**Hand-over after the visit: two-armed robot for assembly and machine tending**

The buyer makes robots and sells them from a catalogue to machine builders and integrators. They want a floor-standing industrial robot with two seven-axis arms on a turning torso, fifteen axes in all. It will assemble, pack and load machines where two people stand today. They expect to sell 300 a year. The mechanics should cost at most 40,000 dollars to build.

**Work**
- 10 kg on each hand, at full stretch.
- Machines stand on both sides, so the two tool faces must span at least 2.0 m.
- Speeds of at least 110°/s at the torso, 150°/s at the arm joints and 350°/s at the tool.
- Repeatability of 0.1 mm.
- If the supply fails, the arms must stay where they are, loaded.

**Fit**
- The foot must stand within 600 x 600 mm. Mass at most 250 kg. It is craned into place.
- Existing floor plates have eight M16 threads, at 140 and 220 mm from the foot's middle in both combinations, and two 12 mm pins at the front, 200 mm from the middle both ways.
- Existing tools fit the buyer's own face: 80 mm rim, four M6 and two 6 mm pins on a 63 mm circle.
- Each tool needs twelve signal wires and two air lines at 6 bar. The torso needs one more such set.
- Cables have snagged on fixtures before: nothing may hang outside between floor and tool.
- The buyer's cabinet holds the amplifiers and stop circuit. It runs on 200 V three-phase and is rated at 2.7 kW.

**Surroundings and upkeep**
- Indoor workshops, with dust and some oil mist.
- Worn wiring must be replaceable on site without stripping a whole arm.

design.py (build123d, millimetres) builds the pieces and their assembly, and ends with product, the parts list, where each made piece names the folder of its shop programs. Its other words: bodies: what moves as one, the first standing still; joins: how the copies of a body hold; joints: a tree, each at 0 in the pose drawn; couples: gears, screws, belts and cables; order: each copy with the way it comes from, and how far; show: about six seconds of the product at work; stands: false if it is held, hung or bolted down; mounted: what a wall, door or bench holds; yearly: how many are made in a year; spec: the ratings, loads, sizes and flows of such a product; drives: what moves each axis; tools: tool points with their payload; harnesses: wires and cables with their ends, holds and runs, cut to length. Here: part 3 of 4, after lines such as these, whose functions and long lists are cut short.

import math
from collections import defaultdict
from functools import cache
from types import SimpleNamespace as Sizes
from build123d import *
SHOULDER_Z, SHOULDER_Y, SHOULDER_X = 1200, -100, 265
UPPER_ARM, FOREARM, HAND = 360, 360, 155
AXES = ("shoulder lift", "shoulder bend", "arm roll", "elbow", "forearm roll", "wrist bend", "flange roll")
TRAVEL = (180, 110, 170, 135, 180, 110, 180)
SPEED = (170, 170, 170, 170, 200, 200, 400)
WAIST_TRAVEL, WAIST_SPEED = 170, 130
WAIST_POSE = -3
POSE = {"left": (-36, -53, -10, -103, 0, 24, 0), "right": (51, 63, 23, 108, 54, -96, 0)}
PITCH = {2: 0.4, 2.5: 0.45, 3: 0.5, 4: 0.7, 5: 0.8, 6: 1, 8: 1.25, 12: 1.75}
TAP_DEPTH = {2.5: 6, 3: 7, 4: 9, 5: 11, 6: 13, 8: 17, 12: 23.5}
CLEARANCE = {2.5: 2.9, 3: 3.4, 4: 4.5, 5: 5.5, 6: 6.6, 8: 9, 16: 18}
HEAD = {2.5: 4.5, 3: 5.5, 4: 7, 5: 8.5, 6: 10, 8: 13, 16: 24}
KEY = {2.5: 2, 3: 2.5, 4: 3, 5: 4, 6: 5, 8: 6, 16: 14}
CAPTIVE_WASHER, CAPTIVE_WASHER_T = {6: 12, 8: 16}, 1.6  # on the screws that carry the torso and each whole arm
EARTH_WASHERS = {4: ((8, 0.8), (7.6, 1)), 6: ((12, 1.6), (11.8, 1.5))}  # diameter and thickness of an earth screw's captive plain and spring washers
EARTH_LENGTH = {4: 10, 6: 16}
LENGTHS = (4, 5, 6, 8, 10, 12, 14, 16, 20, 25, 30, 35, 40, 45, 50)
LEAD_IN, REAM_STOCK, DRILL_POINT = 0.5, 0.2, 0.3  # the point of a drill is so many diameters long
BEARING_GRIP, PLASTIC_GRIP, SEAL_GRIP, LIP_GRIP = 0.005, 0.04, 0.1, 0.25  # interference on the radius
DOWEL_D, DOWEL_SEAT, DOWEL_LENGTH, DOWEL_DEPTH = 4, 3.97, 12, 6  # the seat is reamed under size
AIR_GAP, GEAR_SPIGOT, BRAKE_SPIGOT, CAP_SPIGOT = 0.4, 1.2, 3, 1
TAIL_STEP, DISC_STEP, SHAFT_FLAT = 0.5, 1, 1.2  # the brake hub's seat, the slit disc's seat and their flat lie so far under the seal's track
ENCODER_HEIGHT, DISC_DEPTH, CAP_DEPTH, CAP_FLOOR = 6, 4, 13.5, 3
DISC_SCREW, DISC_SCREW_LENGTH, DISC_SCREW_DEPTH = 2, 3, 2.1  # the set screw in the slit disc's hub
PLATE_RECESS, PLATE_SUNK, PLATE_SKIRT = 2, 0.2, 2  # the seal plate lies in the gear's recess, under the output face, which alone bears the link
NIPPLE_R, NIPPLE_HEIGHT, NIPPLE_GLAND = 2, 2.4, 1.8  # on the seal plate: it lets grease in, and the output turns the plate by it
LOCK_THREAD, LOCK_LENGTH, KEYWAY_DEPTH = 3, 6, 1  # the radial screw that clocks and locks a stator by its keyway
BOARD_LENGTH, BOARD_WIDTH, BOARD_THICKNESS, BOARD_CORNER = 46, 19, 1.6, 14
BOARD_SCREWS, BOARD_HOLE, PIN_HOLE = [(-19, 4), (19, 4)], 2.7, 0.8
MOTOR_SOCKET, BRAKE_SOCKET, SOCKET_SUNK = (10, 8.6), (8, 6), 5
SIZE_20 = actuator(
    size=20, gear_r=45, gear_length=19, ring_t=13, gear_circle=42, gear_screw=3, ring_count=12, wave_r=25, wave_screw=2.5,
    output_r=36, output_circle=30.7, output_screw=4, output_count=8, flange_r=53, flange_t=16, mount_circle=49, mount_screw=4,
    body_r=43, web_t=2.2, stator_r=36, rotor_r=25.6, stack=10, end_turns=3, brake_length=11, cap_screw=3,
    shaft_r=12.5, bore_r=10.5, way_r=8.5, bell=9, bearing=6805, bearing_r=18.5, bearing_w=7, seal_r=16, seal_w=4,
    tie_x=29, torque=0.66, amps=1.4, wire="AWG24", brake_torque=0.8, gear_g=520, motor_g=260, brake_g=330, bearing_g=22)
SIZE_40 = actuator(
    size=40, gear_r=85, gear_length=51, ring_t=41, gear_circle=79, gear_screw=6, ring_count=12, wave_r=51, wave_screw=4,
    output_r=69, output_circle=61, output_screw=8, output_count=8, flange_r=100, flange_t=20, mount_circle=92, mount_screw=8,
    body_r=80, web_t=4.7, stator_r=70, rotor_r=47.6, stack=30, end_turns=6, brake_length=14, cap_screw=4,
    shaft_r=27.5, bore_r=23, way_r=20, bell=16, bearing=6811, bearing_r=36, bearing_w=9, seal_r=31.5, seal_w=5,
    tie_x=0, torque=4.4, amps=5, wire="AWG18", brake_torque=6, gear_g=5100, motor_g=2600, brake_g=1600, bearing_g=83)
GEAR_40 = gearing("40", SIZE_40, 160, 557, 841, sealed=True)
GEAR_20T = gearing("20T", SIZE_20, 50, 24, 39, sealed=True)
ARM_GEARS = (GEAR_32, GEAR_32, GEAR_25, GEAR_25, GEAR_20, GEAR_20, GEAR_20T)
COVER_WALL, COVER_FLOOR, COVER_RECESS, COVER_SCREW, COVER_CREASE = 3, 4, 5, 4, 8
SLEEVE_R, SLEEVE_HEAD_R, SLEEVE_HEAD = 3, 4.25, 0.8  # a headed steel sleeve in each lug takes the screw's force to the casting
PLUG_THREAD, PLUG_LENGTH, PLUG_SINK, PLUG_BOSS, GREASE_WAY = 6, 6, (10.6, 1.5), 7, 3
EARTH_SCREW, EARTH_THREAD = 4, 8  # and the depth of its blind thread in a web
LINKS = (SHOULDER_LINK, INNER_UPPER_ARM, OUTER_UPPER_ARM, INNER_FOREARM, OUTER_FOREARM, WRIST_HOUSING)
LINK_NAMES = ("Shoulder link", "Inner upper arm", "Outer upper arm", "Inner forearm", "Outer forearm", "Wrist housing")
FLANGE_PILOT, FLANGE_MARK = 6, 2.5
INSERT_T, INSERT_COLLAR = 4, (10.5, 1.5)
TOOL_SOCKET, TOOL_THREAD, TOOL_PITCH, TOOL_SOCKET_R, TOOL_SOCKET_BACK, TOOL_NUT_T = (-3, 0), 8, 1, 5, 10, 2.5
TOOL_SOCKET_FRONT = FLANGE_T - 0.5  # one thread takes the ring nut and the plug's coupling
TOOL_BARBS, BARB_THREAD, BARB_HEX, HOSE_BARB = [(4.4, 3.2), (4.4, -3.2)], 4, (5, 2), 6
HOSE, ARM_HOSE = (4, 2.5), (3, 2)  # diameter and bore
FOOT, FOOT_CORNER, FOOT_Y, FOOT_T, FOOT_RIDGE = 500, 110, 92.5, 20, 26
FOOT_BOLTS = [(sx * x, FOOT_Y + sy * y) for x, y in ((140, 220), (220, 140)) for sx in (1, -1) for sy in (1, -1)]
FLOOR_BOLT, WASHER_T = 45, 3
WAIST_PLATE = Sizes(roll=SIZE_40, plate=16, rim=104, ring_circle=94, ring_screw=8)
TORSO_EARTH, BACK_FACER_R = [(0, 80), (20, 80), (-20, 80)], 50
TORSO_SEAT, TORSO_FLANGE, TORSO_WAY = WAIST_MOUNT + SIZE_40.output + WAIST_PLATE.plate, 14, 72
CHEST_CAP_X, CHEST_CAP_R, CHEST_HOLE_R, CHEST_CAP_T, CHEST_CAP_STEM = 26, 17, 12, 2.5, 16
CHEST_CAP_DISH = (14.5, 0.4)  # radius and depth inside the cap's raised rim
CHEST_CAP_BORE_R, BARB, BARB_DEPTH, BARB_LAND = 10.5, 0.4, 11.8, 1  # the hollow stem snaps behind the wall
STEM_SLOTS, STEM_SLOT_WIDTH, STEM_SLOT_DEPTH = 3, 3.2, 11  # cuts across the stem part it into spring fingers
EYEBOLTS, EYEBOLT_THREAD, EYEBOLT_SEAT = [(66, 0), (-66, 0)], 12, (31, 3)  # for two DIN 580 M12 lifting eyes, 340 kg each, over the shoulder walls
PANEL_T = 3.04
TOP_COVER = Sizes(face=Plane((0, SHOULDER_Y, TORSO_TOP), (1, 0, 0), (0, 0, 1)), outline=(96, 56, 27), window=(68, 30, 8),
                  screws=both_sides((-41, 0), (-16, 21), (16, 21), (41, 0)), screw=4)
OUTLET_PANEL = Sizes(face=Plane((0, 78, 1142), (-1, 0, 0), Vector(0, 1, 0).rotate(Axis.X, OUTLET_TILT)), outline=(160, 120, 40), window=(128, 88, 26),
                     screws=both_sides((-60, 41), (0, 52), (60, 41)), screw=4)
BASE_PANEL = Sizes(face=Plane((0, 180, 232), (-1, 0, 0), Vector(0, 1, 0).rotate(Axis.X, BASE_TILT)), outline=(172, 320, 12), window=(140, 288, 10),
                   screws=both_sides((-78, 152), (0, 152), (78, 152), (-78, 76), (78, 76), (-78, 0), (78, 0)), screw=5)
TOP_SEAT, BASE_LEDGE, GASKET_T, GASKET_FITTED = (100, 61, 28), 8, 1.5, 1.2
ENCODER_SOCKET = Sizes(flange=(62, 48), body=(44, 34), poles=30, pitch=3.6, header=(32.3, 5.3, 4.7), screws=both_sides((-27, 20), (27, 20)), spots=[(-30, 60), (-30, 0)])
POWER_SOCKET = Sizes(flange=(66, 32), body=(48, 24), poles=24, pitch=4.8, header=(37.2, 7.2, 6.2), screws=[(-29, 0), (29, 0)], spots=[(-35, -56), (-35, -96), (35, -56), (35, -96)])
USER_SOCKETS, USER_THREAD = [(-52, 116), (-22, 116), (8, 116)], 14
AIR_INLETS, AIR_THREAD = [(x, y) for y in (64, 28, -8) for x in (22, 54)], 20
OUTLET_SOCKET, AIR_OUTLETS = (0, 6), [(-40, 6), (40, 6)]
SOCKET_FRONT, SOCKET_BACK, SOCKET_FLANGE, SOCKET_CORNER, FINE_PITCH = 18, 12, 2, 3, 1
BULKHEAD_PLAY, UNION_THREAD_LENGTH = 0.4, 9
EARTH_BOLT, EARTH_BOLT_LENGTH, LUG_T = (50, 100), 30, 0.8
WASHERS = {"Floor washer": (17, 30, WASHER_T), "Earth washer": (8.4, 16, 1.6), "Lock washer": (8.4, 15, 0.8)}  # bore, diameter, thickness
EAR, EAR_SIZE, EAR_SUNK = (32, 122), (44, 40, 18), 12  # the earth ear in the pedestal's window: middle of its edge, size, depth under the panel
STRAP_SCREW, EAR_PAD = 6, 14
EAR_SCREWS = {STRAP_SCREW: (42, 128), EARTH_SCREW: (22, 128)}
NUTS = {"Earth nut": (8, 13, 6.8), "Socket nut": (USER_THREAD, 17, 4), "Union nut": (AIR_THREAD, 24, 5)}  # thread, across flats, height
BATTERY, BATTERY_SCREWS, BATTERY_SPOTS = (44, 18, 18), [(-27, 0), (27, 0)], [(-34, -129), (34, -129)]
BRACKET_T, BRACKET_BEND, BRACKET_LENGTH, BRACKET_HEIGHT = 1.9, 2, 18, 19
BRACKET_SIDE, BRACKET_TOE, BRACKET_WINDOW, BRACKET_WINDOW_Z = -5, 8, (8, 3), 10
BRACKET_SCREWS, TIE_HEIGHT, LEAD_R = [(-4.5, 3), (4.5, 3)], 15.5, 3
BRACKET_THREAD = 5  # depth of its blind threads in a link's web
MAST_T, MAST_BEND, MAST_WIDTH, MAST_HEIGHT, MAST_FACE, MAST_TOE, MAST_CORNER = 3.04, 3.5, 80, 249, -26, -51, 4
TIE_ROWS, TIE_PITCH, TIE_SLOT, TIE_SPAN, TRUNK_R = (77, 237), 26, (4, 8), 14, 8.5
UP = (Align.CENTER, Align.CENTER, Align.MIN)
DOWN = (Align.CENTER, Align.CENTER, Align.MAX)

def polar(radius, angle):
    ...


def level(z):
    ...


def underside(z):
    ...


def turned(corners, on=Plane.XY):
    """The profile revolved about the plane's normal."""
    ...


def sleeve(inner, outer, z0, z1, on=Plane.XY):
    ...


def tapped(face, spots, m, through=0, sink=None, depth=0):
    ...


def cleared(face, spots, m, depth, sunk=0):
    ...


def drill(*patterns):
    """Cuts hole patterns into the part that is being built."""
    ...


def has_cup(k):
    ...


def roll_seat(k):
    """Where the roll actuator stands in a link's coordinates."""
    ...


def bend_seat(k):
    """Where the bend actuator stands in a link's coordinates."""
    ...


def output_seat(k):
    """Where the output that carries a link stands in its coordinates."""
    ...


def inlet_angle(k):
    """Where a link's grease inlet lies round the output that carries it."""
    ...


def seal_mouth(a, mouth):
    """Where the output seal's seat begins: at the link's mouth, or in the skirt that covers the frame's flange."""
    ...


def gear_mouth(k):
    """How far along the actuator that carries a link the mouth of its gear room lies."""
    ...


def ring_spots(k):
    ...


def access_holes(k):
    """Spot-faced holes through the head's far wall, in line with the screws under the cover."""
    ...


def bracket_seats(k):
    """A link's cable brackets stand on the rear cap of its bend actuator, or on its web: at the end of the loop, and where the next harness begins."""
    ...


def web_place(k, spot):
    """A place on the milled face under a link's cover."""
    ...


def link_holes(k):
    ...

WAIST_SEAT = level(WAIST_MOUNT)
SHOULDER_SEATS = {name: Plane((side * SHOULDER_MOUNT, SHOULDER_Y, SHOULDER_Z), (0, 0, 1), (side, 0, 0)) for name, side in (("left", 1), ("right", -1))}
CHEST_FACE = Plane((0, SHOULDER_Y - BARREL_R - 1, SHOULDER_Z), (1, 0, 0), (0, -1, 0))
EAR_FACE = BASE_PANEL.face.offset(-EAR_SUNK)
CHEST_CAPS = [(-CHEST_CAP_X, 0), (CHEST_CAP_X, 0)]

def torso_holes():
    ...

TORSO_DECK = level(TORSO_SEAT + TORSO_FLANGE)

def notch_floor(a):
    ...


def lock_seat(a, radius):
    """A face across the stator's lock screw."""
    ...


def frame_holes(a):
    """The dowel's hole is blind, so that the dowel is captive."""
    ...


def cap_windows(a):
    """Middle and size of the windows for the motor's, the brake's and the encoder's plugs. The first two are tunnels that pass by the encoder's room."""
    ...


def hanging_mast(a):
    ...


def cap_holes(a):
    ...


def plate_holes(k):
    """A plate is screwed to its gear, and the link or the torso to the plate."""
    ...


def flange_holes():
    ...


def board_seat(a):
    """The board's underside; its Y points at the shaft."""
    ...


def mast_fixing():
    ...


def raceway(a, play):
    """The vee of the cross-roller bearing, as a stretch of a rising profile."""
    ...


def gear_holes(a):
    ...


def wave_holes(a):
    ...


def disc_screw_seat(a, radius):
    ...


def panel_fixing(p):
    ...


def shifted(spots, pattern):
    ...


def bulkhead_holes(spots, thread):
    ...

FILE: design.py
def base_panel_holes():
    screws = [spot for s in (ENCODER_SOCKET, POWER_SOCKET) for spot in shifted(s.spots, s.screws)] + shifted(BATTERY_SPOTS, BATTERY_SCREWS)
    return {"socket screws": tapped(level(PANEL_T), screws, 3, PANEL_T), "earth bolt": bulkhead_holes([EARTH_BOLT], 8),
            "user sockets": bulkhead_holes(USER_SOCKETS, USER_THREAD), "air unions": bulkhead_holes(AIR_INLETS, AIR_THREAD)}


def outlet_panel_holes():
    return {"user socket": bulkhead_holes([OUTLET_SOCKET], USER_THREAD), "air unions": bulkhead_holes(AIR_OUTLETS, AIR_THREAD)}


def make_base_panel():
    with BuildPart() as part:
        with BuildSketch():
            RectangleRounded(*BASE_PANEL.outline)
            for socket in (ENCODER_SOCKET, POWER_SOCKET):
                with Locations(*socket.spots):
                    RectangleRounded(*socket.body, SOCKET_CORNER, mode=Mode.SUBTRACT)
        extrude(amount=PANEL_T)
        drill(panel_fixing(BASE_PANEL), *base_panel_holes().values())
    return part.part


def make_base_gasket():
    with BuildPart() as part:
        with BuildSketch():
            RectangleRounded(*BASE_PANEL.outline)
            RectangleRounded(*BASE_PANEL.window, mode=Mode.SUBTRACT)
        extrude(amount=GASKET_T)
        drill(panel_fixing(BASE_PANEL))
    return part.part


def make_outlet_panel():
    with BuildPart() as part:
        with BuildSketch():
            RectangleRounded(*OUTLET_PANEL.outline)
        extrude(amount=PANEL_T)
        drill(panel_fixing(OUTLET_PANEL), *outlet_panel_holes().values())
    return part.part


def make_top_cover():
    with BuildPart() as part:
        with BuildSketch():
            RectangleRounded(*TOP_COVER.outline)
        extrude(amount=PANEL_T)
        drill(panel_fixing(TOP_COVER))
    return part.part


STEM_R, BARB_R = CHEST_HOLE_R + PLASTIC_GRIP, CHEST_HOLE_R + BARB
CHEST_CAP_NOSE = [(CHEST_HOLE_R - LEAD_IN, -CHEST_CAP_STEM), (BARB_R, -BARB_DEPTH - BARB_LAND)]
CHEST_CAP_NECK = [(BARB_R, -BARB_DEPTH), (STEM_R, -BARB_DEPTH), (STEM_R, STEM_R - CHEST_CAP_R)]
CHEST_CAP_HEAD = [(CHEST_CAP_R, 0), (CHEST_CAP_R, CHEST_CAP_T, 0.8), (0, CHEST_CAP_T)]


def make_chest_cap():
    with BuildPart() as part:
        add(turned([(0, -CHEST_CAP_STEM), *CHEST_CAP_NOSE, *CHEST_CAP_NECK, *CHEST_CAP_HEAD]))
        Cylinder(CHEST_CAP_BORE_R, CHEST_CAP_STEM, align=DOWN, mode=Mode.SUBTRACT)
        with BuildSketch(level(-CHEST_CAP_STEM)):
            with PolarLocations(0, STEM_SLOTS, angular_range=180):
                Rectangle(2 * CHEST_CAP_R, STEM_SLOT_WIDTH)
        extrude(amount=STEM_SLOT_DEPTH, mode=Mode.SUBTRACT)
        with Locations((0, 0, CHEST_CAP_T)):
            Cylinder(*CHEST_CAP_DISH, align=DOWN, mode=Mode.SUBTRACT)
    return part.part


def make_panel_socket(s):
    """A flanged multi-pole socket for a cabinet cable, with a header for the harness behind it."""
    with BuildPart() as part:
        with BuildSketch():
            RectangleRounded(*s.flange, SOCKET_CORNER)
        extrude(amount=SOCKET_FLANGE)
        with BuildSketch(level(-SOCKET_BACK)):
            RectangleRounded(s.body[0] - 1, s.body[1] - 1, SOCKET_CORNER)
        extrude(amount=SOCKET_BACK + SOCKET_FRONT)
        with Locations((0, 0, SOCKET_FRONT - 10)):
            Box(s.body[0] - 5, s.body[1] - 5, 10, align=UP, mode=Mode.SUBTRACT)
            with GridLocations(s.pitch, 5.5, s.poles // 3, 3):
                Box(1.4, 1.4, 7, align=UP)
        with Locations((0, 0, -SOCKET_BACK)):
            Box(*s.header, align=UP, mode=Mode.SUBTRACT)
        drill(cleared(level(SOCKET_FLANGE), s.screws, 3, SOCKET_FLANGE))
    return part.part

def make_user_socket():
    with BuildPart() as part:
        add(turned([(0, -SOCKET_BACK), (USER_THREAD / 2, -SOCKET_BACK, LEAD_IN), (USER_THREAD / 2, 12), (5.5, 12), (5.5, 5), (0, 5)]))
        with BuildSketch():
            RegularPolygon(9.5, 6, major_radius=False)
        extrude(amount=3)
    return part.part


def make_air_union():
    """A bulkhead union: plugged PT 3/8 port outside, push-in fitting for a 4 mm hose inside."""
    with BuildPart() as part:
        add(turned([(0, -5), (2.05, -5), (2.05, -SOCKET_BACK), (5, -SOCKET_BACK), (5, -UNION_THREAD_LENGTH),
                    (AIR_THREAD / 2, -UNION_THREAD_LENGTH, LEAD_IN), (AIR_THREAD / 2, 0), (8.3, 0), (8.3, 14, 1), (0, 14)]))
        with BuildSketch():
            RegularPolygon(11, 6, major_radius=False)
        extrude(amount=11)
        with BuildSketch(level(14)):
            RegularPolygon(4, 6, major_radius=False)
        extrude(amount=-5, mode=Mode.SUBTRACT)
    return part.part


def make_tool_socket():
    """It mounts from behind, so that it comes on its harness; its sealed shoulder lies at z = 0."""
    front = TOOL_SOCKET_FRONT
    with BuildPart() as part:
        add(turned([(0, -TOOL_SOCKET_BACK), (3.5, -TOOL_SOCKET_BACK), (3.5, -3), (TOOL_SOCKET_R, -3), (TOOL_SOCKET_R, 0), (TOOL_THREAD / 2, 0),
                    (TOOL_THREAD / 2, front), (3, front), (3, front - 5), (0, front - 5)]))
    return part.part


def make_tool_socket_nut():
    with BuildPart() as part:
        add(sleeve(TOOL_THREAD / 2, TOOL_SOCKET_R, 0, TOOL_NUT_T))
    return part.part


def make_hose_barb():
    """A threaded reducing coupler with a barb at each end; its hexagon lies under z = 0."""
    (flats, height), bore, rise, small, large = BARB_HEX, 0.75, 0.35, ARM_HOSE[1] / 2, HOSE[1] / 2
    front, back = INSERT_T + HOSE_BARB, -height - HOSE_BARB
    with BuildPart() as part:
        add(turned([(0, back), (small, back), (small + rise, back + 3), (small, back + 3), (small, 0), (BARB_THREAD / 2, 0), (BARB_THREAD / 2, INSERT_T),
                    (large, INSERT_T), (large, front - 3), (large + rise, front - 3), (large, front), (0, front)]))
        with BuildSketch():
            RegularPolygon(flats / 2, 6, major_radius=False)
        extrude(amount=-height)
        add(sleeve(0, bore, back, front), mode=Mode.SUBTRACT)
    return part.part


def make_battery_pack():
    with BuildPart() as part:
        Box(*BATTERY, align=UP)
        Box(2 * BATTERY_SCREWS[1][0] + 8, BATTERY[1], SOCKET_FLANGE, align=UP)
        with Locations((0, 0, BATTERY[2])):
            Box(10, 4.8, 4.7, align=DOWN, mode=Mode.SUBTRACT)
        drill(cleared(level(SOCKET_FLANGE), BATTERY_SCREWS, 3, SOCKET_FLANGE))
    return part.part


# ---- Standard parts
@cache
def make_screw(m, length):
    with BuildPart() as part:
        add(turned([(0, -length), (m / 2, -length, 0.12 * m), (m / 2, 0), (HEAD[m] / 2, 0), (HEAD[m] / 2, m, 0.1 * m), (0, m)]))
        with BuildSketch(level(m)):
            RegularPolygon(KEY[m] / 2, 6, major_radius=False)
        extrude(amount=-0.55 * m, mode=Mode.SUBTRACT)
    return part.part


def make_washer_screw(m, length):
    """A socket screw with a captive washer; its origin lies under the washer."""
    with BuildPart() as part:
        with Locations((0, 0, CAPTIVE_WASHER_T)):
            add(make_screw(m, length))
        Cylinder(CAPTIVE_WASHER[m] / 2, CAPTIVE_WASHER_T, align=UP)
    return part.part


def make_earth_screw(m):
    """A socket screw with a captive spring washer over a captive plain one; its origin lies under the washers."""
    z = 0
    with BuildPart() as part:
        for d, thickness in EARTH_WASHERS[m]:
            add(sleeve(0, d / 2, z, z + thickness))
            z += thickness
        with Locations((0, 0, z)):
            add(make_screw(m, EARTH_LENGTH[m]))
    return part.part


def make_headed_plug(m, length, d, height):
    """The sealing ring in the underside of its head is left out"""
    with BuildPart() as part:
        add(turned([(0, -length), (m / 2, -length, 0.12 * m), (m / 2, 0), (d / 2, 0), (d / 2, height, LEAD_IN), (0, height)]))
        with BuildSketch(level(height)):
            RegularPolygon(m / 4, 6, major_radius=False)
        extrude(amount=-0.55 * m, mode=Mode.SUBTRACT)
    return part.part


def make_cover_sleeve():
    bore, top = CLEARANCE[COVER_SCREW] / 2, COVER_FLOOR + SLEEVE_HEAD
    with BuildPart() as part:
        add(turned([(bore, 0), (SLEEVE_R, 0, 0.15), (SLEEVE_R, COVER_FLOOR), (SLEEVE_HEAD_R, COVER_FLOOR), (SLEEVE_HEAD_R, top), (bore, top)]))
    return part.part


def make_set_screw(m, length):
    with BuildPart() as part:
        add(turned([(0, -length), (m / 2, -length, 0.12 * m), (m / 2, 0), (0, 0)]))
        with BuildSketch():
            RegularPolygon(m / 4, 6, major_radius=False)
        extrude(amount=-2, mode=Mode.SUBTRACT)
    return part.part


def make_dowel():
    with BuildPart() as part:
        add(turned([(0, 0), (DOWEL_D / 2, 0, 0.3), (DOWEL_D / 2, DOWEL_LENGTH, 0.3), (0, DOWEL_LENGTH)]))
    return part.part


def make_washer(bore, d, thickness):
    with BuildPart() as part:
        add(sleeve(bore / 2, d / 2, 0, thickness))
    return part.part


def make_nut(thread, flats, height):
    with BuildPart() as part:
        with BuildSketch():
            RegularPolygon(flats / 2, 6, major_radius=False)
            Circle(thread / 2, mode=Mode.SUBTRACT)
        extrude(amount=height)
    return part.part


# ---- Where each link stands
FOOT_AT = Pos(0, 0, FLOOR_BOLT - FOOT_T - WASHER_T)  # on the site's base plate, which takes the anchor bolts' threads
TORSO_AT = FOOT_AT * Rot(0, 0, WAIST_POSE)
WAIST_AT = FOOT_AT * WAIST_SEAT.location
MAST_AT = TORSO_AT * Pos(0, 0, TORSO_SEAT)


def arm_frames(arm):
    """A frame on each of an arm's seven axes: X outward along the arm, Z along the bend axis."""
    frame, frames = TORSO_AT * Plane((0, SHOULDER_Y, SHOULDER_Z), SHOULDER_SEATS[arm].z_dir, (0, -1, 0)).location, []
    for n, (distance, angle) in enumerate(zip((SHOULDER_X, 0, UPPER_ARM, 0, FOREARM, 0, HAND), POSE[arm])):
        frame = frame * Pos(distance, 0, 0) * (Rot(0, 0, angle) if n % 2 else Rot(angle, 0, 0))
        frames.append(frame)
    return frames


FRAMES = {arm: arm_frames(arm) for arm in POSE}
LINK_TURNS = (Rot(0, 180, 0), Rot(), Rot(0, 0, 180), Rot(180, 0, 0), Rot(0, 180, 0), Rot())
LINK_AT = {arm: [frame * turn for frame, turn in zip(FRAMES[arm], LINK_TURNS)] for arm in POSE}
COVER_NAMES = ("Shoulder rear cover", "Shoulder cover", "Elbow cover", "Elbow cover", "Wrist rear cover", "Wrist cover")

# ---- Every copy's place, body and step of assembly
PLACES, BODIES, SCREWS, DRIVE_UNITS, TIES, EARTHS, TOOL_PORTS = defaultdict(list), defaultdict(list), {}, {}, {}, {}, {}
JOINS, ORDER, JOINTS, COUPLES, DRIVES = [], [], [], [], []
BENCH = {}  # the steps that a casting goes through before it joins the robot


def point(at, *spot):
    return [round(v, 3) for v in (at * Pos(*spot)).position]


def direction(at, *way):
    return [round(v, 6) for v in (at * Pos(*way)).position - at.position]


def link_body(arm, n):
    return f"{arm} {LINK_NAMES[n].lower()}"


def put(piece, at, body):
    PLACES[piece].append(at)
    BODIES[body].append(f"{piece}-{len(PLACES[piece])}")
    return BODIES[body][-1]


def fit(steps, copies, at, travel):
    """A step of assembly along the Z of a place; a negative travel comes from below."""
    steps.append({"put": copies, "from": direction(at, 0, 0, math.copysign(1, travel)), "travel": abs(travel)})


def fitted(steps, piece, at, body, travel, onto=None, join="press"):
    copy = put(piece, at, body)
    fit(steps, [copy], at, travel)
    if onto:
        JOINS.append([copy, onto, join])
    return copy


def screw_down(steps, at, pattern, body, under=0, reach=0, kind="Screw", past=0, way=None):
    """A socket screw in each clearance hole: the longest that its thread takes.

    past: the height of what stands between the screws; way: the moves from a hole's place to the open."""
    m = next(size for size, d in CLEARANCE.items() if d == pattern.d)
    sunk = pattern.sink[1] if pattern.sink else 0
    under += CAPTIVE_WASHER_T * ("washer" in kind.lower())
    length = max(n for n in LENGTHS if n <= pattern.depth - sunk + under + (reach or TAP_DEPTH[m] - 1.5 * PITCH[m]))
    piece, face = f"{kind} M{m}x{length}", at * pattern.face.location
    SCREWS[piece] = (m, length)
    screws = [put(piece, face * Pos(*spot, -sunk), body) for spot in pattern.spots]
    if not way:
        return fit(steps, screws, face, length + sunk + past + 1)
    for screw, spot in zip(screws, pattern.spots):
        steps.append({"put": [screw], "path": [direction(at, *move) for move in way(*point(pattern.face.location, *spot, 0))]})


def earth_screw(name, at, body, m=EARTH_SCREW):
    """A screw whose spring washer keeps a ring terminal clamped on a machined face, which is left bare; the wire leaves along the place's X."""
    screw = fitted(ORDER, f"Earth screw M{m}x{EARTH_LENGTH[m]}", at * Pos(0, 0, LUG_T), body, EARTH_LENGTH[m])
    EARTHS[name] = {"on": screw, "by": f"ring M{m}", "at": point(at, 0, 0, 0), "out": direction(at, 1, 0, 0), "row": direction(at, 0, 0, 1), "after": screw}


def output_dowel(steps, a, out, body, onto):
    """A gear's output is clocked by a dowel in the piece that it carries. That piece takes it on an anvil, with a stop punch, so no bearing takes the force."""
    fitted(steps, "Dowel", out * Pos(0, a.output_circle, a.output - DOWEL_DEPTH), body, -15, onto)


def build_plate(k, out, body):
    """An output plate takes both its dowels on the bench, and is then screwed to its gear."""
    a, plate = k.roll, put(f"Output plate {k.roll.size}", out, body)
    steps = [{"put": [plate]}]
    output_dowel(steps, a, out, body, plate)
    fitted(steps, "Dowel", out * Pos(-k.ring_circle, 0, a.output + k.plate - DOWEL_DEPTH), body, 15, plate)
    ORDER.append({"group": f"{body} plate", "steps": steps})
    fit(ORDER, [f"@{body} plate"], out, 20)
    screw_down(ORDER, out, plate_holes(k)["output"], body)


def build_mast(steps, name, at, body):
    TIES[name] = fitted(steps, "Tie mast", at, body, 20)
    screw_down(steps, at, mast_fixing(), body)


def build_actuator(joint, gear, at, out, inner, outer, inlet):
    """One actuator, built on the bench. at: its frame's place; out: the same place, turned with the output; inlet: the angle of its grease nipple."""
    a, steps, fast, threads = gear.a, [], f"{joint} rotor", frame_holes(gear.a)
    n, kind = a.size, "Painted screw" if gear is GEAR_20T else "Screw"
    frame = put(f"Frame {gear.name}", at, inner)
    steps.append({"put": [frame]})
    fitted(steps, f"Oil seal {n}", at * Pos(0, 0, a.seal_z), inner, 30, frame)
    rear, front = ([put(f"Outer ring {a.bearing}", at * Pos(0, 0, z), inner), put(f"Inner ring {a.bearing}", at * Pos(0, 0, z), fast)]
                   for z in (a.hub_end, a.hub_top - a.bearing_w))
    fit(steps, rear, at, -30)
    stator = fitted(steps, f"Stator {n}", at, inner, -60, frame, "glue")
    fitted(steps, "Lock screw", at * lock_seat(a, a.stator_r - KEYWAY_DEPTH + LOCK_LENGTH).location, inner, 25)
    # The shaft takes its front bearing first, and then drops into the warmed frame
    shaft = put(f"Shaft {n}", at, fast)
    ORDER.append({"group": fast, "steps": [{"put": [shaft]}]})
    fit(ORDER[-1]["steps"], front, at, -90)
    fit(steps, [f"@{fast}"], at, 90)
    # The outer rings also take retaining compound, as the frame outgrows their fit when it is hot
    JOINS.extend([[rear[0], frame, "press"], [front[0], frame, "press"], [front[1], shaft, "press"], [rear[1], shaft, "glue"]])
    rotor = fitted(steps, f"Rotor {n}", at, fast, -80, shaft, "glue")
    brake, lining = put(f"Brake {n}", at, inner), put(f"Brake disc {n}", at, fast)
    fit(steps, [brake, lining], at, -40)
    JOINS.append([lining, shaft, "glue"])  # only the hub is bonded; the lining floats on its splines, and comes off with the brake
    fitted(steps, f"Dust seal {n}", at * Pos(0, 0, a.brake_end), inner, -25, brake)
    fitted(steps, f"Encoder disc {n}", at, fast, -25)
    fitted(steps, "Disc screw", at * disc_screw_seat(a, a.shaft_r - SHAFT_FLAT + DISC_SCREW_LENGTH).location, fast, 10)
    seat = at * board_seat(a).location
    head = put("Encoder head", seat, inner)
    steps.append({"put": [head], "path": [direction(seat, 0, -4.2, 0), direction(seat, 0, 0, 20)]})
    board = fitted(steps, "Interface board", seat, inner, 20, head, "solder")
    screw_down(steps, seat, cleared(level(BOARD_THICKNESS), BOARD_SCREWS, 2.5, BOARD_THICKNESS), inner, ENCODER_HEIGHT)
    cap = fitted(steps, f"Rear cap {n}", at, inner, -25)
    screw_down(steps, at, cap_holes(a)["cap"], inner, a.brake_length - CAP_SPIGOT, threads["cap"].thread_depth - 1)
    collar = fitted(steps, "Plug collar", at * Pos(*cap_windows(a)[2][0], a.rear) * Rot(0, 0, 90), inner, -10, cap, "glue")
    fitted(steps, f"Gear seal {n}", at, inner, 60)
    flexspline, wave = put(f"Flexspline {gear.name}", at, inner), put(f"Wave generator {gear.name}", at, fast)
    spline = put(f"Circular spline {gear.name}", out, outer)
    fit(steps, [flexspline, wave, spline], at, 30)
    screw_down(steps, at, gear_holes(a), inner, reach=threads["gear"].thread_depth - 1, kind=kind)
    screw_down(steps, at, wave_holes(a), fast, reach=a.collar_top - a.collar_end)
    turn = out * Rot(0, 0, inlet)
    plate = put(f"Seal plate {n}", turn, outer)
    ORDER.append({"group": f"{joint} seal", "steps": [{"put": [plate]}]})
    fitted(ORDER[-1]["steps"], f"Oil seal {n}", turn * underside(a.output - PLATE_RECESS).location, outer, 10, plate)
    nipple = fitted(ORDER[-1]["steps"], "Nipple", turn * Pos(a.nipple_circle, 0, a.plate_top), outer, 5, plate)
    fit(steps, [f"@{joint} seal"], out, 15)
    JOINS.append([plate, fitted(steps, f"Tube seal {n}", out, outer, 5, spline), "press"])  # the squeeze of the O-ring
    fitted(steps, "Nipple seal", turn * Pos(a.nipple_circle, 0, a.output + NIPPLE_GLAND / 2), outer, 5, nipple)
    fitted(steps, f"Guard tube {gear.name}", turn, outer, a.output - a.rear + 10)
    if gear is GEAR_40:
        build_mast(steps, "base", at * hanging_mast(a).location, inner)
    ORDER.append({"group": joint, "steps": steps})
    COUPLES.append({"follows": fast, "drive": joint, "ratio": gear.ratio + 1, "between": [wave, spline], "unit": True})
    DRIVE_UNITS[joint] = Sizes(a=a, at=at, stator=stator, rotor=rotor, brake=brake, board=board, collar=collar, kind=kind)
    return DRIVE_UNITS[joint]


def build_joint(joint, gear, at, out, housing, inner, outer, axis, pose, travel, speed, inlet=0):
    """An actuator in its housing, with its hinge and drive."""
    unit, a = build_actuator(joint, gear, at, out, inner, outer, inlet), gear.a
    fitted(BENCH.get(housing, ORDER), "Dowel", at * Pos(-a.mount_circle, 0, 1 - DOWEL_DEPTH), inner, 60, housing)
    fit(ORDER, [f"@{joint}"], at, 120 + MAST_HEIGHT * (gear is GEAR_40))
    screw_down(ORDER, at, frame_holes(a)["mount"], inner, kind=unit.kind, past=a.output - notch_floor(a) + a.bell)
    hinge = {"type": "hinge", "on": inner, "axis": axis}
    JOINTS.append({"name": joint, **hinge, "moves": outer, "at": point(at, 0, 0, raceway(a, 0)[1][1]), "range": [-travel - pose, travel - pose]})
    JOINTS.append({"name": f"{joint} rotor", **hinge, "moves": f"{joint} rotor", "at": point(at, 0, 0, (a.hub_top + a.hub_end) / 2)})
    DRIVES.append({"joint": joint, "by": [unit.stator, unit.rotor], "rated": gear.rated, "peak": gear.peak, "speed": speed, "brake": True})


def build_link(k, name, at, out, body):
    """A link on the output of the actuator before it, with flange sealant on the faces that the screws clamp."""
    patterns, a, casting = link_holes(k), k.roll if has_cup(k) else k.bend, put(name, at, body)
    steps = BENCH[casting] = [{"put": [casting]}]
    if has_cup(k) and k.plate:
        build_plate(k, out, body)
    else:
        output_dowel(steps, a, out, body, casting)
    for port in (patterns["grease in"], patterns["grease out"]):
        fitted(steps, "Grease plug", at * port.face.location * Pos(*port.spots[0], -PLUG_SINK[1]), body, 8)
    fitted(steps, f"Output seal {a.size}", out * Pos(0, 0, seal_mouth(a, gear_mouth(k))), body, -90, casting)
    ORDER.append({"group": body, "steps": steps})
    fit(ORDER, [f"@{body}"], out, 70)
    if has_cup(k):
        kind = "screw" if k.plate else "washer screw"
        screw_down(ORDER, at, patterns["outer"], body, reach=k.plate, kind=f"Painted {kind}", way=lambda x, y, z: [(x - k.floor - 14, 0, 0), (0, y, z)])
        # The driver comes through the access holes, and takes each inner screw up in the empty motor bore
        screw_down(ORDER, at, patterns["inner"], body, reach=k.plate, kind=kind.capitalize(), way=lambda x, y, z: [(-x, 0, 0), (0, 0, 50)])
        for hole in access_holes(k).values():
            wall = at * hole.face.location
            fit(ORDER, [put("Access plug", wall * Pos(*spot, -hole.sink[1]), body) for spot in hole.spots], wall, 12)
    else:
        screw_down(ORDER, at, patterns["output"], body, past=k.seat - k.web)
    return casting


def build_torso(out):
    """The plate goes on the waist gear first. A straight driver then reaches the torso's screws from above, through its top and rear windows."""
    k = WAIST_PLATE
    build_plate(k, out, "torso")
    build_mast(ORDER, "torso", MAST_AT, "torso")
    torso = put("Torso", TORSO_AT, "torso")
    steps = BENCH[torso] = [{"put": [torso]}]
    for arm in SHOULDER_SEATS:
        tooling = torso_holes()[f"{arm} tooling"]
        wall = TORSO_AT * tooling.face.location
        fit(steps, [put("Screw plug", wall * Pos(spot), "torso") for spot in tooling.spots], wall, 60)
    ORDER.append({"group": "torso", "steps": steps})
    fit(ORDER, ["@torso"], out, 80 + MAST_HEIGHT)
    ring = cleared(TORSO_DECK, ring_spots(k), k.ring_screw, TORSO_FLANGE)
    screw_down(ORDER, TORSO_AT, ring, "torso", kind="Washer screw", way=lambda x, y, z: [(0, 0, 35), (-0.1 * x, -8 if y < 0 else -1, 40), (0, 0, 330)])
    return torso


def build_flange(arm, out, body):
    """The flange takes its dowel and then its insert on the bench, and the harness's socket and hoses as it is offered up."""
    at, flange = out * Pos(0, 0, SIZE_20.output), put("Tool flange", out, body)
    ORDER.append({"group": f"{body} with dowel", "steps": [{"put": [flange]}]})
    output_dowel(ORDER[-1]["steps"], SIZE_20, out, body, flange)
    insert = put("Tool insert", at, body)
    steps = [{"put": [insert]}]
    barbs = [fitted(steps, "Hose barb", at * Pos(spot), body, -25) for spot in TOOL_BARBS]
    fit(steps, [f"@{body} with dowel"], out, 20)
    JOINS.append([flange, insert, "glue"])
    socket = fitted(steps, "Tool socket", at * Pos(TOOL_SOCKET), body, -25)
    fitted(steps, "Tool socket nut", at * Pos(*TOOL_SOCKET, INSERT_T), body, 10)
    ORDER.append({"group": body, "steps": steps})
    fit(ORDER, [f"@{body}"], out, 30)
    TOOL_PORTS[arm] = Sizes(at=at, insert=insert, socket=socket, barbs=barbs)
    return flange


def build_arm(arm, torso):
    """From the torso outward: actuator, link, actuator, link."""
    housing, inner, at = torso, "torso", TORSO_AT * SHOULDER_SEATS[arm].location
    for n, (axis, gear) in enumerate(zip(AXES, ARM_GEARS)):
        if n < len(LINKS):
            k, place, outer = LINKS[n], LINK_AT[arm][n], link_body(arm, n)
            out, inlet, second = place * output_seat(k).location, inlet_angle(k), bend_seat(k) if has_cup(k) else roll_seat(k)
        else:
            outer, out, inlet = f"{arm} flange", at * Rot(0, 0, 180 + POSE[arm][n]), 0
        along = direction(FRAMES[arm][n], *((0, 0, 1) if n % 2 else (1, 0, 0)))
        build_joint(f"{arm} {axis}", gear, at, out, housing, inner, outer, along, POSE[arm][n], TRAVEL[n], SPEED[n], inlet)
        if n < len(LINKS):
            housing, inner, at = build_link(k, LINK_NAMES[n], place, out, outer), outer, place * second.location
    flange = build_flange(arm, out, outer)
    screw_down(ORDER, out, flange_holes()["output"], outer)
    screw_down(ORDER, out, cleared(flange_holes()["zero mark"].face, [(0, 0)], FLANGE_MARK, 0), outer)
    for n, k in enumerate(LINKS):
        at, body = LINK_AT[arm][n], link_body(arm, n)
        for count, (seat, lug) in enumerate(zip(bracket_seats(k), k.earths)):
            TIES[body, count] = fitted(ORDER, "Cable bracket", at * seat, body, 20)
            screw_down(ORDER, at * seat, cleared(level(BRACKET_T), BRACKET_SCREWS, 3, BRACKET_T), body, reach=0 if has_cup(k) else BRACKET_THREAD - 1.5 * PITCH[3])
            earth_screw((body, count), at * web_place(k, lug), body)
    return {"on": flange, "at": point(FRAMES[arm][-1], 0, 0, 0), "payload_kg": 10}


def build_panel(name, p, at, body, fittings):
    """A panel takes its sockets on the bench. fittings: (piece, spots, screw pattern or lock nut)."""
    steps, outside = [], at * Pos(0, 0, PANEL_T)
    steps.append({"put": [put(name, at, body)]})
    for piece, spots, fixing in fittings:
        fit(steps, [put(piece, outside * Pos(spot), body) for spot in spots], at, 20)
        if isinstance(fixing, str):
            fit(steps, [put(fixing, at * Pos(spot) * Rot(0, 180, 0), body) for spot in spots], at, -20)
        else:
            screw_down(steps, outside, cleared(level(SOCKET_FLANGE), shifted(spots, fixing), 3, SOCKET_FLANGE), body, reach=PANEL_T)
    ORDER.append({"group": name, "steps": steps})
    fit(ORDER, [f"@{name}"], at, 60)
    screw_down(ORDER, at, panel_fixing(p), body, kind="Painted screw")
    return steps


BASE_AT, OUTLET_AT = FOOT_AT * BASE_PANEL.face.location, TORSO_AT * OUTLET_PANEL.face.location
BATTERY_AT = [BASE_AT * Pos(spot) * Rot(0, 180, 0) for spot in BATTERY_SPOTS]


def build_robot():
    pedestal = put("Pedestal", FOOT_AT, "base")
    ORDER.append({"put": [pedestal]})
    fit(ORDER, [put("Floor washer", FOOT_AT * Pos(*spot, FOOT_T), "base") for spot in FOOT_BOLTS], FOOT_AT, 10)
    fit(ORDER, [put("Floor bolt", FOOT_AT * Pos(*spot, FOOT_T + WASHER_T), "base") for spot in FOOT_BOLTS], FOOT_AT, FLOOR_BOLT + 5)
    out = TORSO_AT * WAIST_SEAT.location
    build_joint("waist", GEAR_40, WAIST_AT, out, pedestal, "base", "torso", [0, 0, 1], WAIST_POSE, WAIST_TRAVEL, WAIST_SPEED)
    for name, m in (("strap", STRAP_SCREW), ("pedestal", EARTH_SCREW)):
        earth_screw(name, FOOT_AT * EAR_FACE.location * Pos(EAR_SCREWS[m]) * Rot(0, 0, -90), "base", m)
    torso = build_torso(out)
    tools = [build_arm(arm, torso) for arm in POSE]
    for name, spot in zip(("torso", "left torso", "right torso"), TORSO_EARTH):
        earth_screw(name, TORSO_AT * TORSO_DECK.location * Pos(spot) * Rot(0, 0, -90), "torso")

    fitted(ORDER, "Base gasket", BASE_AT * Pos(0, 0, -GASKET_FITTED), "base", 60)
    steps = build_panel("Base panel", BASE_PANEL, BASE_AT, "base", [
        ("Encoder socket", ENCODER_SOCKET.spots, ENCODER_SOCKET.screws), ("Power socket", POWER_SOCKET.spots, POWER_SOCKET.screws),
        ("User socket", USER_SOCKETS, "Socket nut"), ("Air union", AIR_INLETS, "Union nut")])
    # The earth stud stands on bare metal: the ring of the strap to the pedestal lies under its head, the site's lug between its plain washers.
    # Serrated washers lock the head and both nuts, and the one on the panel keeps the stud from turning
    inside, z = BASE_AT * Pos(*EARTH_BOLT, -LUG_T) * Rot(0, 180, 0), PANEL_T
    fitted(steps, "Lock washer", inside, "base", EARTH_BOLT_LENGTH)
    fitted(steps, "Earth bolt", inside * Pos(0, 0, WASHERS["Lock washer"][2]), "base", EARTH_BOLT_LENGTH + 15)
    for piece in ("Lock washer", "Earth nut", "Earth washer", "Earth washer", "Lock washer", "Earth nut"):
        fitted(steps, piece, BASE_AT * Pos(*EARTH_BOLT, z), "base", EARTH_BOLT_LENGTH)
        z += (WASHERS | NUTS)[piece][2]
    for at in BATTERY_AT:
        fitted(steps, "Battery pack", at, "base", 20)
        screw_down(steps, at, cleared(level(SOCKET_FLANGE), BATTERY_SCREWS, 3, SOCKET_FLANGE), "base", reach=PANEL_T)
    build_panel("Outlet panel", OUTLET_PANEL, OUTLET_AT, "torso", [("User socket", [OUTLET_SOCKET], "Socket nut"), ("Air union", AIR_OUTLETS, "Union nut")])

    top = TORSO_AT * TOP_COVER.face.location
    fitted(ORDER, "Top cover", top, "torso", 20)
    screw_down(ORDER, top, panel_fixing(TOP_COVER), "torso", kind="Painted screw")
    fit(ORDER, [put("Eyebolt plug", top * Pos(*spot, -EYEBOLT_SEAT[1]), "torso") for spot in EYEBOLTS], top, 30)
    for spot in CHEST_CAPS:
        fitted(ORDER, "Chest cap", TORSO_AT * CHEST_FACE.location * Pos(spot), "torso", 20, torso, "snap")
    # Covers lie on silicone liquid gasket; the domes' screws take 1 N m, which their sleeves bear
    for arm in POSE:
        for k, name, piece, at in zip(LINKS, LINK_NAMES, COVER_NAMES, LINK_AT[arm]):
            seat, body = at * Pos(0, 0, k.seat), f"{arm} {name.lower()}"
            dome_copy = put(piece, seat, body)
            sleeves = [put("Cover sleeve", seat * Pos(spot), body) for spot in k.cover.screws]
            JOINS.extend([copy, dome_copy, "press"] for copy in sleeves)
            ORDER.append({"group": f"{body} cover", "steps": [{"put": [dome_copy]}]})
            fit(ORDER[-1]["steps"], sleeves, seat, k.cover.height + 1)
            fit(ORDER, [f"@{body} cover"], seat, 35)
            grip = COVER_FLOOR + SLEEVE_HEAD
            screw_down(ORDER, seat, cleared(level(grip), k.cover.screws, COVER_SCREW, grip), body, kind="Cover screw", past=k.cover.height - grip)
    return tools


TOOLS = build_robot()
ANCHORS = [copy for copy in BODIES["base"] if copy.startswith("Floor bolt")]


# ---- Harnesses
# A body harness rises from the base panel to plug pairs behind the torso's rear window. From there an arm has three harnesses, which part in
# plug pairs under the shoulder's and the elbow's dome. A roll actuator that lies deep in its barrel has a lead of its own to those pairs, and
# so has each user socket: all joints are soldered or crimped on the bench.
# Free length of each run, by the end or tie that it leads to
FREE_LENGTH = {
    "power socket 1": 580, "power socket 2": 600, "encoder socket": 510, "battery": 630, "user plug": 380, "user socket": 27, "stud": 165, "pedestal earth": 320,
    "air 1": 430, "air 2": 430, "air 3": 460, "air 4": 465, "air 5": 500, "air 6": 510, "air 7": 230, "air 8": 230,
    "waist motor": 270, "waist brake": 290, "waist encoder": 270, "torso tie": 490, "user plug 4": 200, "torso earth": 130,
    "shoulder lift motor": 340, "shoulder lift brake": 340, "shoulder lift encoder": 310, "arm earth": 265, "shoulder link tie": 620,
    "shoulder bend motor": 85, "shoulder bend brake": 80, "shoulder bend encoder": 100, "shoulder link earth": 60, "inner upper arm tie": 365,
    "arm roll motor": 150, "arm roll brake": 150, "arm roll encoder": 130, "inner upper arm earth": 50, "outer upper arm tie": 365,
    "elbow motor": 62, "elbow brake": 65, "elbow encoder": 85, "outer upper arm earth": 75, "inner forearm tie": 280,
    "forearm roll motor": 180, "forearm roll brake": 165, "forearm roll encoder": 152, "inner forearm earth": 40, "outer forearm tie": 375,
    "wrist bend motor": 50, "wrist bend brake": 55, "wrist bend encoder": 75, "outer forearm earth": 55, "wrist housing tie": 224,
    "flange roll motor": 125, "flange roll brake": 125, "flange roll encoder": 100, "wrist housing earth": 60, "onward earth": 58,
    "tool breakout": 335, "tool": 24, "tool air 1": 26, "tool air 2": 26}
MOTOR_CORES = (("U", "red"), ("V", "white"), ("W", "blue"), ("PE", "green-yellow"))
BRAKE_CORES = (("brake 24V", "orange"), ("brake 0V", "black"))
SUPPLY_CORES = (("9V", "red", 0.4), ("GND", "black", 0.4), ("BAT", "orange", 0.001), ("BAT0", "grey", 0.001))  # net, colour, amps
DATA_CORES = (("DA", "blue", 0.05), ("DB", "white", 0.05), ("SCREEN", "grey", 0))  # a twisted pair and its screen's drain
DATA_PIN, ONWARD_PIN = 5, 8  # of a board's socket; the supply comes in from pin 1
USER_COLOURS = ("brown", "red", "orange", "yellow", "green", "blue", "violet", "grey", "white", "black", "pink", "turquoise")
USER_PINS = [polar(4.5, 40 * k) for k in range(9)] + [polar(1.7, 120 * k) for k in range(3)]
USER_PORTS = [(BASE_AT, spot, "base") for spot in USER_SOCKETS] + [(OUTLET_AT, OUTLET_SOCKET, "torso")]
SOCKET_REAR, USER_PAIR_Z, TOOL_BREAKOUT = PANEL_T - SOCKET_BACK, -42, 34
PTFE_WIRE = {"AWG28": (0.08, 0.78), "AWG26": (0.13, 0.87), "AWG24": (0.21, 1), "AWG22": (0.34, 1.15), "AWG20": (0.53, 1.35), "AWG18": (0.85, 1.7)}  # mm2, diameter
LAY, SCREEN = {2: 2, 3: 2.1, 4: 2.4, 6: 3}, 0.3  # wire diameters across a set of so many cores; what a screen and its tape add
LOOP = [(-0.15, -0.65), (-0.8, -0.95), (-1.45, -0.1), (-0.85, 0.9)]  # the way round a bend axis, in the loop's radius
LIFT_COIL = [(75, 45), (66, 0), (52, -60), (40, -120), (34, -180), (20, -235)]  # radius and angle from the top of the coil round the shoulder lift's axis
# The plug pairs of an arm. In the torso: housing, (x, y) on the left side, and the free length to the tie on each side
JUNCTION_Z = 1120
JUNCTION = {f"power {n + 1}": ("Micro-Fit 2x3", (11 + n % 3 * 14, n // 3 * 12 - 16), 80) for n in range(len(LINKS))} | {
    "user pair": ("DF11 2x6", (40, 5), 85), "encoder pair": ("DF11 2x11", (17, 5), 85), "coupler 1": ("fitting", (20, 14), 91), "coupler 2": ("fitting", (33, 14), 91)}

# Under a dome: y, height over the web, and the free lengths to the tie on each side, at the shoulder and at the elbow
DOME_PAIRS = {
    "power 2": (24, 26, (53, 47)), "power 3": (12, 26, (50, 43)), "power 4": (43, 4.5, (60, 55), (45, 60)), "power 5": (31, 4.5, (54, 48), (40, 49)),
    "power 6": (19, 4.5, (51, 43), (39, 38)), "user pair": (19, 12, (54, 46), (41, 39)), "lead pair": (35, 12, (60, 57), (43, 57)),
    "encoder pair": (10, 18, (55, 45), (45, 33)), "coupler 1": (22, 18, (58, 50), (45, 44)), "coupler 2": (28, 18, (60, 52), (45, 49))}


def harness(name, after):
    return Sizes(name=name, after=after, ends={}, holds={}, runs=[], wires=[], cables=[])


def socket_end(h, name, copy, by, at, spot, **more):
    """A plug that comes out along -Z of a place."""
    h.ends[name] = {"on": copy, "by": by, "at": point(at, *spot), "out": direction(at, 0, 0, -1), "row": direction(at, 1, 0, 0), **more}


def run(h, start, points, end, cover=None, length=0):
    via = [start, length or FREE_LENGTH[end], *points, end]
    h.runs.append({"via": via, "cover": cover} if cover else via)


def cross_joint(h, start, points, end):
    """A loose braid guards the run across a joint. Its lines slide on each other in it, and each takes the twist by itself."""
    run(h, start, points, end, "braid")


def twisted_set(h, start, end, wire, cores, screened=False):
    """Fine-stranded PTFE wires laid up without a jacket. start, end: an end and its first pin; cores: net, colour, amps."""
    area, d = PTFE_WIRE[wire]
    lay = "screened twisted pair with drain" if screened else "unjacketed"
    h.cables.append({"kind": f"{len(cores)}x{area} PTFE flex 600 V robot cable, {lay}", "from": start[0], "to": end[0], "d": round(LAY[len(cores)] * d + SCREEN * screened, 1),
                     "cores": [[net, str(start[1] + n), str(end[1] + n), *rest] for n, (net, *rest) in enumerate(cores)]})


def wire_set(h, start, end, wire, cores):
    """In the body a set is laid up. In an arm, whose short bores twist it most, its wires lie loose."""
    if "base tie" in h.holds:
        return twisted_set(h, start, end, wire, cores)
    h.wires.extend([net, f"{start[0]}.{start[1] + n}", f"{end[0]}.{end[1] + n}", f"{wire} PTFE flex 600 V {colour}", amps] for n, (net, colour, amps) in enumerate(cores))


def hose(h, start, end):
    """The shoulder's couplers step the hoses down: the finer ones bear the twist and the tight bends of the arm."""
    d, bore = ARM_HOSE if start.startswith(("shoulder", "elbow")) else HOSE
    h.cables.append({"kind": f"PU hose {d}x{bore}", "d": d, "from": start, "to": end})


def bond(h, start, end, size):
    """A protective conductor. A ring from which it goes on is sized for both wires."""
    h.wires.append(["PE", start, end, f"{size} PTFE flex green-yellow", 0])


def panel_branch(h, name, copy, by, spot, z=SOCKET_REAR, **more):
    """An end behind the base panel, and its run from the tie in the pedestal."""
    socket_end(h, name, copy, by, BASE_AT, (*spot, z), **more)
    run(h, "base tie", [point(BASE_AT, *spot, -55)], name, None if by == "fitting" else "braid")


def mast_tie(mast, at, post, row):
    return {"tie": TIES[mast], "at": point(at, post * TIE_PITCH, MAST_FACE + TRUNK_R, TIE_ROWS[row]), "along": [0, 0, 1]}


def trunk(name, post):
    """A harness from the mast in the pedestal, through the waist, to the mast in the torso. It goes onto the waist actuator on the bench."""
    h = harness(name, TIES["base"])
    h.holds["base tie"] = mast_tie("base", WAIST_AT * hanging_mast(SIZE_40).location, -post, 1)
    h.holds["torso tie"] = mast_tie("torso", MAST_AT, post, 0) | {"after": TIES["torso"]}
    cross_joint(h, "base tie", [point(WAIST_AT, post * SIZE_40.way_r / 2, 0, z) for z in (SIZE_40.rear, SIZE_40.output)], "torso tie")
    return h


def plug_actuator(h, axis, unit, tie, leads, cover=None):
    """Motor, brake and encoder branches from a tie. leads: the points that each of the three is led through."""
    a = unit.a
    socket_end(h, f"{axis} motor", unit.stator, "Micro-Fit 2x2", unit.at, (0, a.socket_circle, a.rear + SOCKET_SUNK))
    socket_end(h, f"{axis} brake", unit.brake, "JST PH 2", unit.at, (0, -a.socket_circle, a.rear))
    # The flange roll's encoder housing is as wide as the wrist's bore: it takes its crimped contacts after threading
    h.ends[f"{axis} encoder"] = {"board": unit.board, "ref": "J1", **({"fitted_in_place": True} if axis == AXES[-1] else {})}
    for part, points in zip(("motor", "brake", "encoder"), leads):
        run(h, tie, points, f"{axis} {part}", cover)
    return (f"{axis} motor", 1), (f"{axis} brake", 1), (f"{axis} encoder", DATA_PIN)


def pins_in(power, encoder, slot, count):
    """First pins of an axis's motor, brake and data in plugs that serve several; a power plug serves count axes."""
    plug, first = f"{power} {1 + slot // count}", 1 + slot % count * len(MOTOR_CORES + BRAKE_CORES)
    return (plug, first), (plug, first + len(MOTOR_CORES)), (encoder, DATA_PIN + slot * len(DATA_CORES))


def base_pins(slot):
    return pins_in("power socket", "encoder socket", slot, 4)


def junction_pins(place, n, first):
    """The same for axis n in the plug pairs of a place, whose encoder pair serves the axes from first on."""
    power = f"{place} power {n}"
    data = (f"{place} encoder pair", DATA_PIN + (n - first) * len(DATA_CORES)) if n >= first else (f"{place} lead pair", DATA_PIN)
    return (power, 1), (power, 1 + len(MOTOR_CORES)), data


def wire_axis(h, axis, a, starts, ends):
    """Each axis has a motor set, a brake pair and a screened data pair of its own."""
    motor, brake, data = zip(starts, ends)
    for pins, wire, nets, amps in ((motor, a.wire, MOTOR_CORES, a.amps), (brake, "AWG26", BRAKE_CORES, 0.6)):
        wire_set(h, *pins, wire, [(f"{axis} {net}", colour, 0 if net == "PE" else amps) for net, colour in nets])
    twisted_set(h, *data, "AWG28", DATA_CORES, True)


def feed_encoders(h, axis, first):
    """9 V from the cabinet and 3.6 V from the battery, to the first board of a chain."""
    wire_set(h, ("encoder socket", first), (f"{axis} encoder", 1), "AWG26", SUPPLY_CORES[:2])
    wire_set(h, ("battery", first), (f"{axis} encoder", 3), "AWG28", SUPPLY_CORES[2:])


def user_pair(h, name, number, other):
    """One half of the plug pair behind a user socket."""
    at, spot, body = USER_PORTS[number - 1]
    h.ends[name] = {"by": "DF11 2x6", "body": body, "at": point(at, *spot, USER_PAIR_Z), "out": direction(at, 0, 0, 1 if name == "plug" else -1),
                    "row": direction(at, 1, 0, 0), "mates": other, "keyed": "numbered sleeves"}


def user_lead(number, other):
    """It is soldered to its socket on the bench, once that is in its panel; adhesive-lined shrink tube holds the joints."""
    at, spot, _ = USER_PORTS[number - 1]
    h = harness(f"User lead {number}", f"Socket nut-{number}")
    pins = {str(n): point(at, *pin, SOCKET_REAR) for n, pin in enumerate(shifted([spot], USER_PINS), 1)}
    socket_end(h, "user socket", f"User socket-{number}", "solder", at, (*spot, SOCKET_REAR), pins=pins)
    user_pair(h, "plug", number, other)
    run(h, "plug", [], "user socket", "shrink")
    wire_user(h, "user socket", "plug", number > len(POSE))
    return h


def wire_user(h, start, end, outlet=False):
    cores = [(f"{'outlet' if outlet else 'user'} {n}", colour, 0.5) for n, colour in enumerate(USER_COLOURS, 1)]
    for n in (0, 6):
        wire_set(h, (start, n + 1), (end, n + 1), "AWG28", cores[n:n + 6])


def wire_services(h, index, end, outlets):
    """Twelve user wires and two air hoses from the base panel."""
    plug = f"user plug {index + 1}"
    user_pair(h, plug, index + 1, f"User lead {index + 1}.plug")
    run(h, "base tie", [point(BASE_AT, USER_SOCKETS[index][0], 70, -130)], plug, "braid", FREE_LENGTH["user plug"])
    wire_user(h, plug, end, index == len(POSE))
    for n, outlet in enumerate(outlets, 2 * index + 1):
        panel_branch(h, f"air {n}", f"Air union-{n}", "fitting", AIR_INLETS[n - 1])
        hose(h, f"air {n}", outlet)


def wire_outlet(h):
    user_pair(h, "user plug 4", 4, "User lead 4.plug")
    run(h, "torso tie", [point(TORSO_AT, x, y, JUNCTION_Z + z) for x, y, z in ((-18, 20, -55), (-8, 60, -45), (0, 25, -25))], "user plug 4", "braid")
    for n, spot in enumerate(AIR_OUTLETS, len(AIR_INLETS) + 1):
        socket_end(h, f"air {n}", f"Air union-{n}", "fitting", OUTLET_AT, (*spot, SOCKET_REAR))
        run(h, "torso tie", [point(TORSO_AT, -TIE_PITCH, 15, JUNCTION_Z - 55), point(OUTLET_AT, 1.5 * spot[0], -50, -55), point(OUTLET_AT, *spot, -35)], f"air {n}")
    wire_services(h, len(POSE), "user plug 4", ["air 7", "air 8"])


def earth_strap():
    """From the site's earth stud on the base panel to the pedestal's casting."""
    h = harness("Earth strap", EARTHS["strap"]["on"])
    h.ends["strap"] = EARTHS["strap"]
    h.ends["stud"] = {"on": "Earth bolt-1", "by": "ring M8", "at": point(BASE_AT, *EARTH_BOLT, 0), "out": direction(BASE_AT, -1, 0, 0), "row": direction(BASE_AT, 0, 0, -1)}
    run(h, "strap", [point(BASE_AT, *spot) for spot in ((42, 92, -35), (25, 88, -65), (5, 96, -30))], "stud")
    bond(h, "stud.1", "strap.1", "6 mm2")
    return h


def wire_base(h, side):
    """An arm's sockets and battery. The left harness also serves the waist; the right one the torso's outlet and the earth bonds."""
    for n in (1, 2):
        panel_branch(h, f"power socket {n}", f"Power socket-{2 * side + n}", "Micro-Fit 2x12", POWER_SOCKET.spots[2 * side + n - 1], keyed="numbered sleeves")
    panel_branch(h, "encoder socket", f"Encoder socket-{side + 1}", "DF11 2x15", ENCODER_SOCKET.spots[side], keyed="numbered sleeves")
    panel_branch(h, "battery", f"Battery pack-{side + 1}", "JST PH 4", BATTERY_SPOTS[side], -BATTERY[2], keyed="numbered sleeves")
    if side:
        h.ends |= {"pedestal earth": EARTHS["pedestal"], "torso earth": EARTHS["torso"]}
        run(h, "base tie", [point(BASE_AT, EAR_SCREWS[EARTH_SCREW][0], EAR[1] - 18, -35)], "pedestal earth")
        run(h, "torso tie", [point(MAST_AT, -20, 20, TIE_ROWS[0] - 25)], "torso earth")
        bond(h, "power socket 2.24", "pedestal earth.1", "AWG18")
        bond(h, "pedestal earth.1", "torso earth.1", "2.5 mm2")
        return wire_outlet(h)
    leads = [[point(WAIST_AT, *middle, SIZE_40.rear - 50)] for middle, _ in cap_windows(SIZE_40)]
    leads[1].insert(0, point(WAIST_AT, MAST_WIDTH / 2 + 8, MAST_FACE, SIZE_40.rear - MAST_HEIGHT / 2))  # the brake lies behind the mast
    wire_axis(h, "waist", SIZE_40, base_pins(len(AXES)), plug_actuator(h, "waist", DRIVE_UNITS["waist"], "base tie", leads, "sleeve"))
    feed_encoders(h, "waist", 3)


def pair_end(h, name, by, body, at, spot, out, row, other):
    h.ends[name] = {"by": by, "body": body, "at": point(at, *spot), "out": direction(at, *out), "row": direction(at, *row), "mates": f"{other}.{name}", "keyed": "numbered sleeves"}


def junction_branches(h, tie, side, way, other):
    for name, (by, (x, y), length) in JUNCTION.items():
        pair_end(h, f"torso {name}", by, "torso", TORSO_AT, ((1 - 2 * side) * x, y, JUNCTION_Z), (0, 0, way), (1, 0, 0), other)
        run(h, tie, [], f"torso {name}", length=length)


def body_harness(arm, side):
    outward = 1 - 2 * side
    h = trunk(f"{arm.capitalize()} body harness", outward)
    wire_base(h, side)
    junction_branches(h, "torso tie", side, -1, f"{arm.capitalize()} shoulder harness")
    # The shoulder lift's leads pass beside the mast, and are long enough to be plugged outside the torso
    unit = DRIVE_UNITS[f"{arm} {AXES[0]}"]
    slack = [point(MAST_AT, outward * x, y, TIE_ROWS[0] + z) for x, y, z in ((MAST_WIDTH / 2 + 12, MAST_FACE + 14, 32), (MAST_WIDTH / 2 + 28, -60, 30), (45, SHOULDER_Y - 10, 35))]
    leads = [[*slack, point(unit.at, -70, y, unit.a.rear - 10), point(unit.at, x - 10, y, unit.a.rear - 12)] for (x, y), _ in cap_windows(unit.a)]
    plugs = plug_actuator(h, AXES[0], unit, "torso tie", leads, "sleeve")
    for n, (axis, gear) in enumerate(zip(AXES, ARM_GEARS)):
        wire_axis(h, axis, gear.a, base_pins(n), junction_pins("torso", n, 1) if n else plugs)
    feed_encoders(h, AXES[0], 1)
    wire_set(h, (f"{AXES[0]} encoder", ONWARD_PIN), ("torso encoder pair", 1), "AWG28", SUPPLY_CORES)
    wire_services(h, side, "torso user pair", ["torso coupler 1", "torso coupler 2"])
    return h


def bracket_tie(arm, n, count, beside):
    """A tie on one of a link's brackets, with the bundle's middle so far beside the bar."""
    clamp, bracket = LINK_AT[arm][n] * bracket_seats(LINKS[n])[count], TIES[link_body(arm, n), count]
    return {"tie": bracket, "at": point(clamp, 0, BRACKET_SIDE + beside, TIE_HEIGHT), "along": direction(clamp, 1, 0, 0), "after": bracket}


def link_way(arm, n):
    return [point(LINK_AT[arm][n], *spot) for spot in LINKS[n].way]


def reach_link(h, arm, n, tie, earth, points):
    """The run through a joint to the next link's tie, and the bond to its lug."""
    name = LINK_NAMES[n].lower()
    h.holds[f"{name} tie"], h.ends[f"{name} earth"] = bracket_tie(arm, n, 0, LINKS[n].bundle / 2), EARTHS[link_body(arm, n), 0]
    cross_joint(h, tie, points, f"{name} tie")
    run(h, f"{name} tie", [], f"{name} earth")
    bond(h, f"{earth}.1", f"{name} earth.1", "AWG16")
    return f"{name} tie", f"{name} earth"


def cross_module(h, arm, n, place, tie, earth, lead):
    """From the plug pairs of a place through roll axis n and the bend axis after it, whose actuator it serves."""
    k, axis = LINKS[n], AXES[n + 1]
    a, seat = k.bend, LINK_AT[arm][n] * bend_seat(k).location
    tie, earth = reach_link(h, arm, n, tie, earth, lead + link_way(arm, n))
    branches = [[point(seat, 8, y * 0.7 * a.socket_circle, a.rear - 14)] for y in (1, -1)]
    branches.append([point(seat, 0, -a.way_r - 4, a.rear - 16), point(seat, 5 - a.board_circle, -4, a.rear - 14)])
    wire_axis(h, axis, a, junction_pins(place, n + 1, n + 1), plug_actuator(h, axis, DRIVE_UNITS[f"{arm} {axis}"], tie, branches))
    wire_set(h, (f"{place} encoder pair", 1), (f"{axis} encoder", 1), "AWG28", SUPPLY_CORES)
    # Through the bend actuator's bore into a loop that winds and unwinds with the joint
    (radius, turn), web = LINKS[n + 1].loop, LINK_AT[arm][n + 1] * Pos(0, 0, LINKS[n + 1].web)
    bore = [point(seat, 0.25 * a.tie_x, 0, a.rear - 7), point(seat, 0, 0, a.rear + 15), point(web, 0, 0, -15)]
    loop = [point(web * Rot(0, 0, turn), x * radius, y * radius, TIE_HEIGHT) for x, y in LOOP]
    return reach_link(h, arm, n + 1, tie, earth, bore + loop)[0]


def plug_roll_actuator(h, arm, n, tie, starts, supply):
    """Down the channel of the link before roll axis n, to the rear of its actuator."""
    k, unit = LINKS[n - 1], DRIVE_UNITS[f"{arm} {AXES[n]}"]
    start, end = k.channels[0][:2]
    leads = [[point(LINK_AT[arm][n - 1], (start + end) / 2, y / 3, k.web - 2), point(unit.at, x - 14, 0.85 * y, unit.a.rear - 7)] for (x, y), _ in cap_windows(unit.a)]
    wire_axis(h, AXES[n], unit.a, starts, plug_actuator(h, AXES[n], unit, tie, leads))
    wire_set(h, supply, (f"{AXES[n]} encoder", 1), "AWG28", SUPPLY_CORES)


def pass_services(h, place, user, hoses):
    wire_user(h, f"{place} user pair", user)
    for n, end in enumerate(hoses, 1):
        hose(h, f"{place} coupler {n}", end)
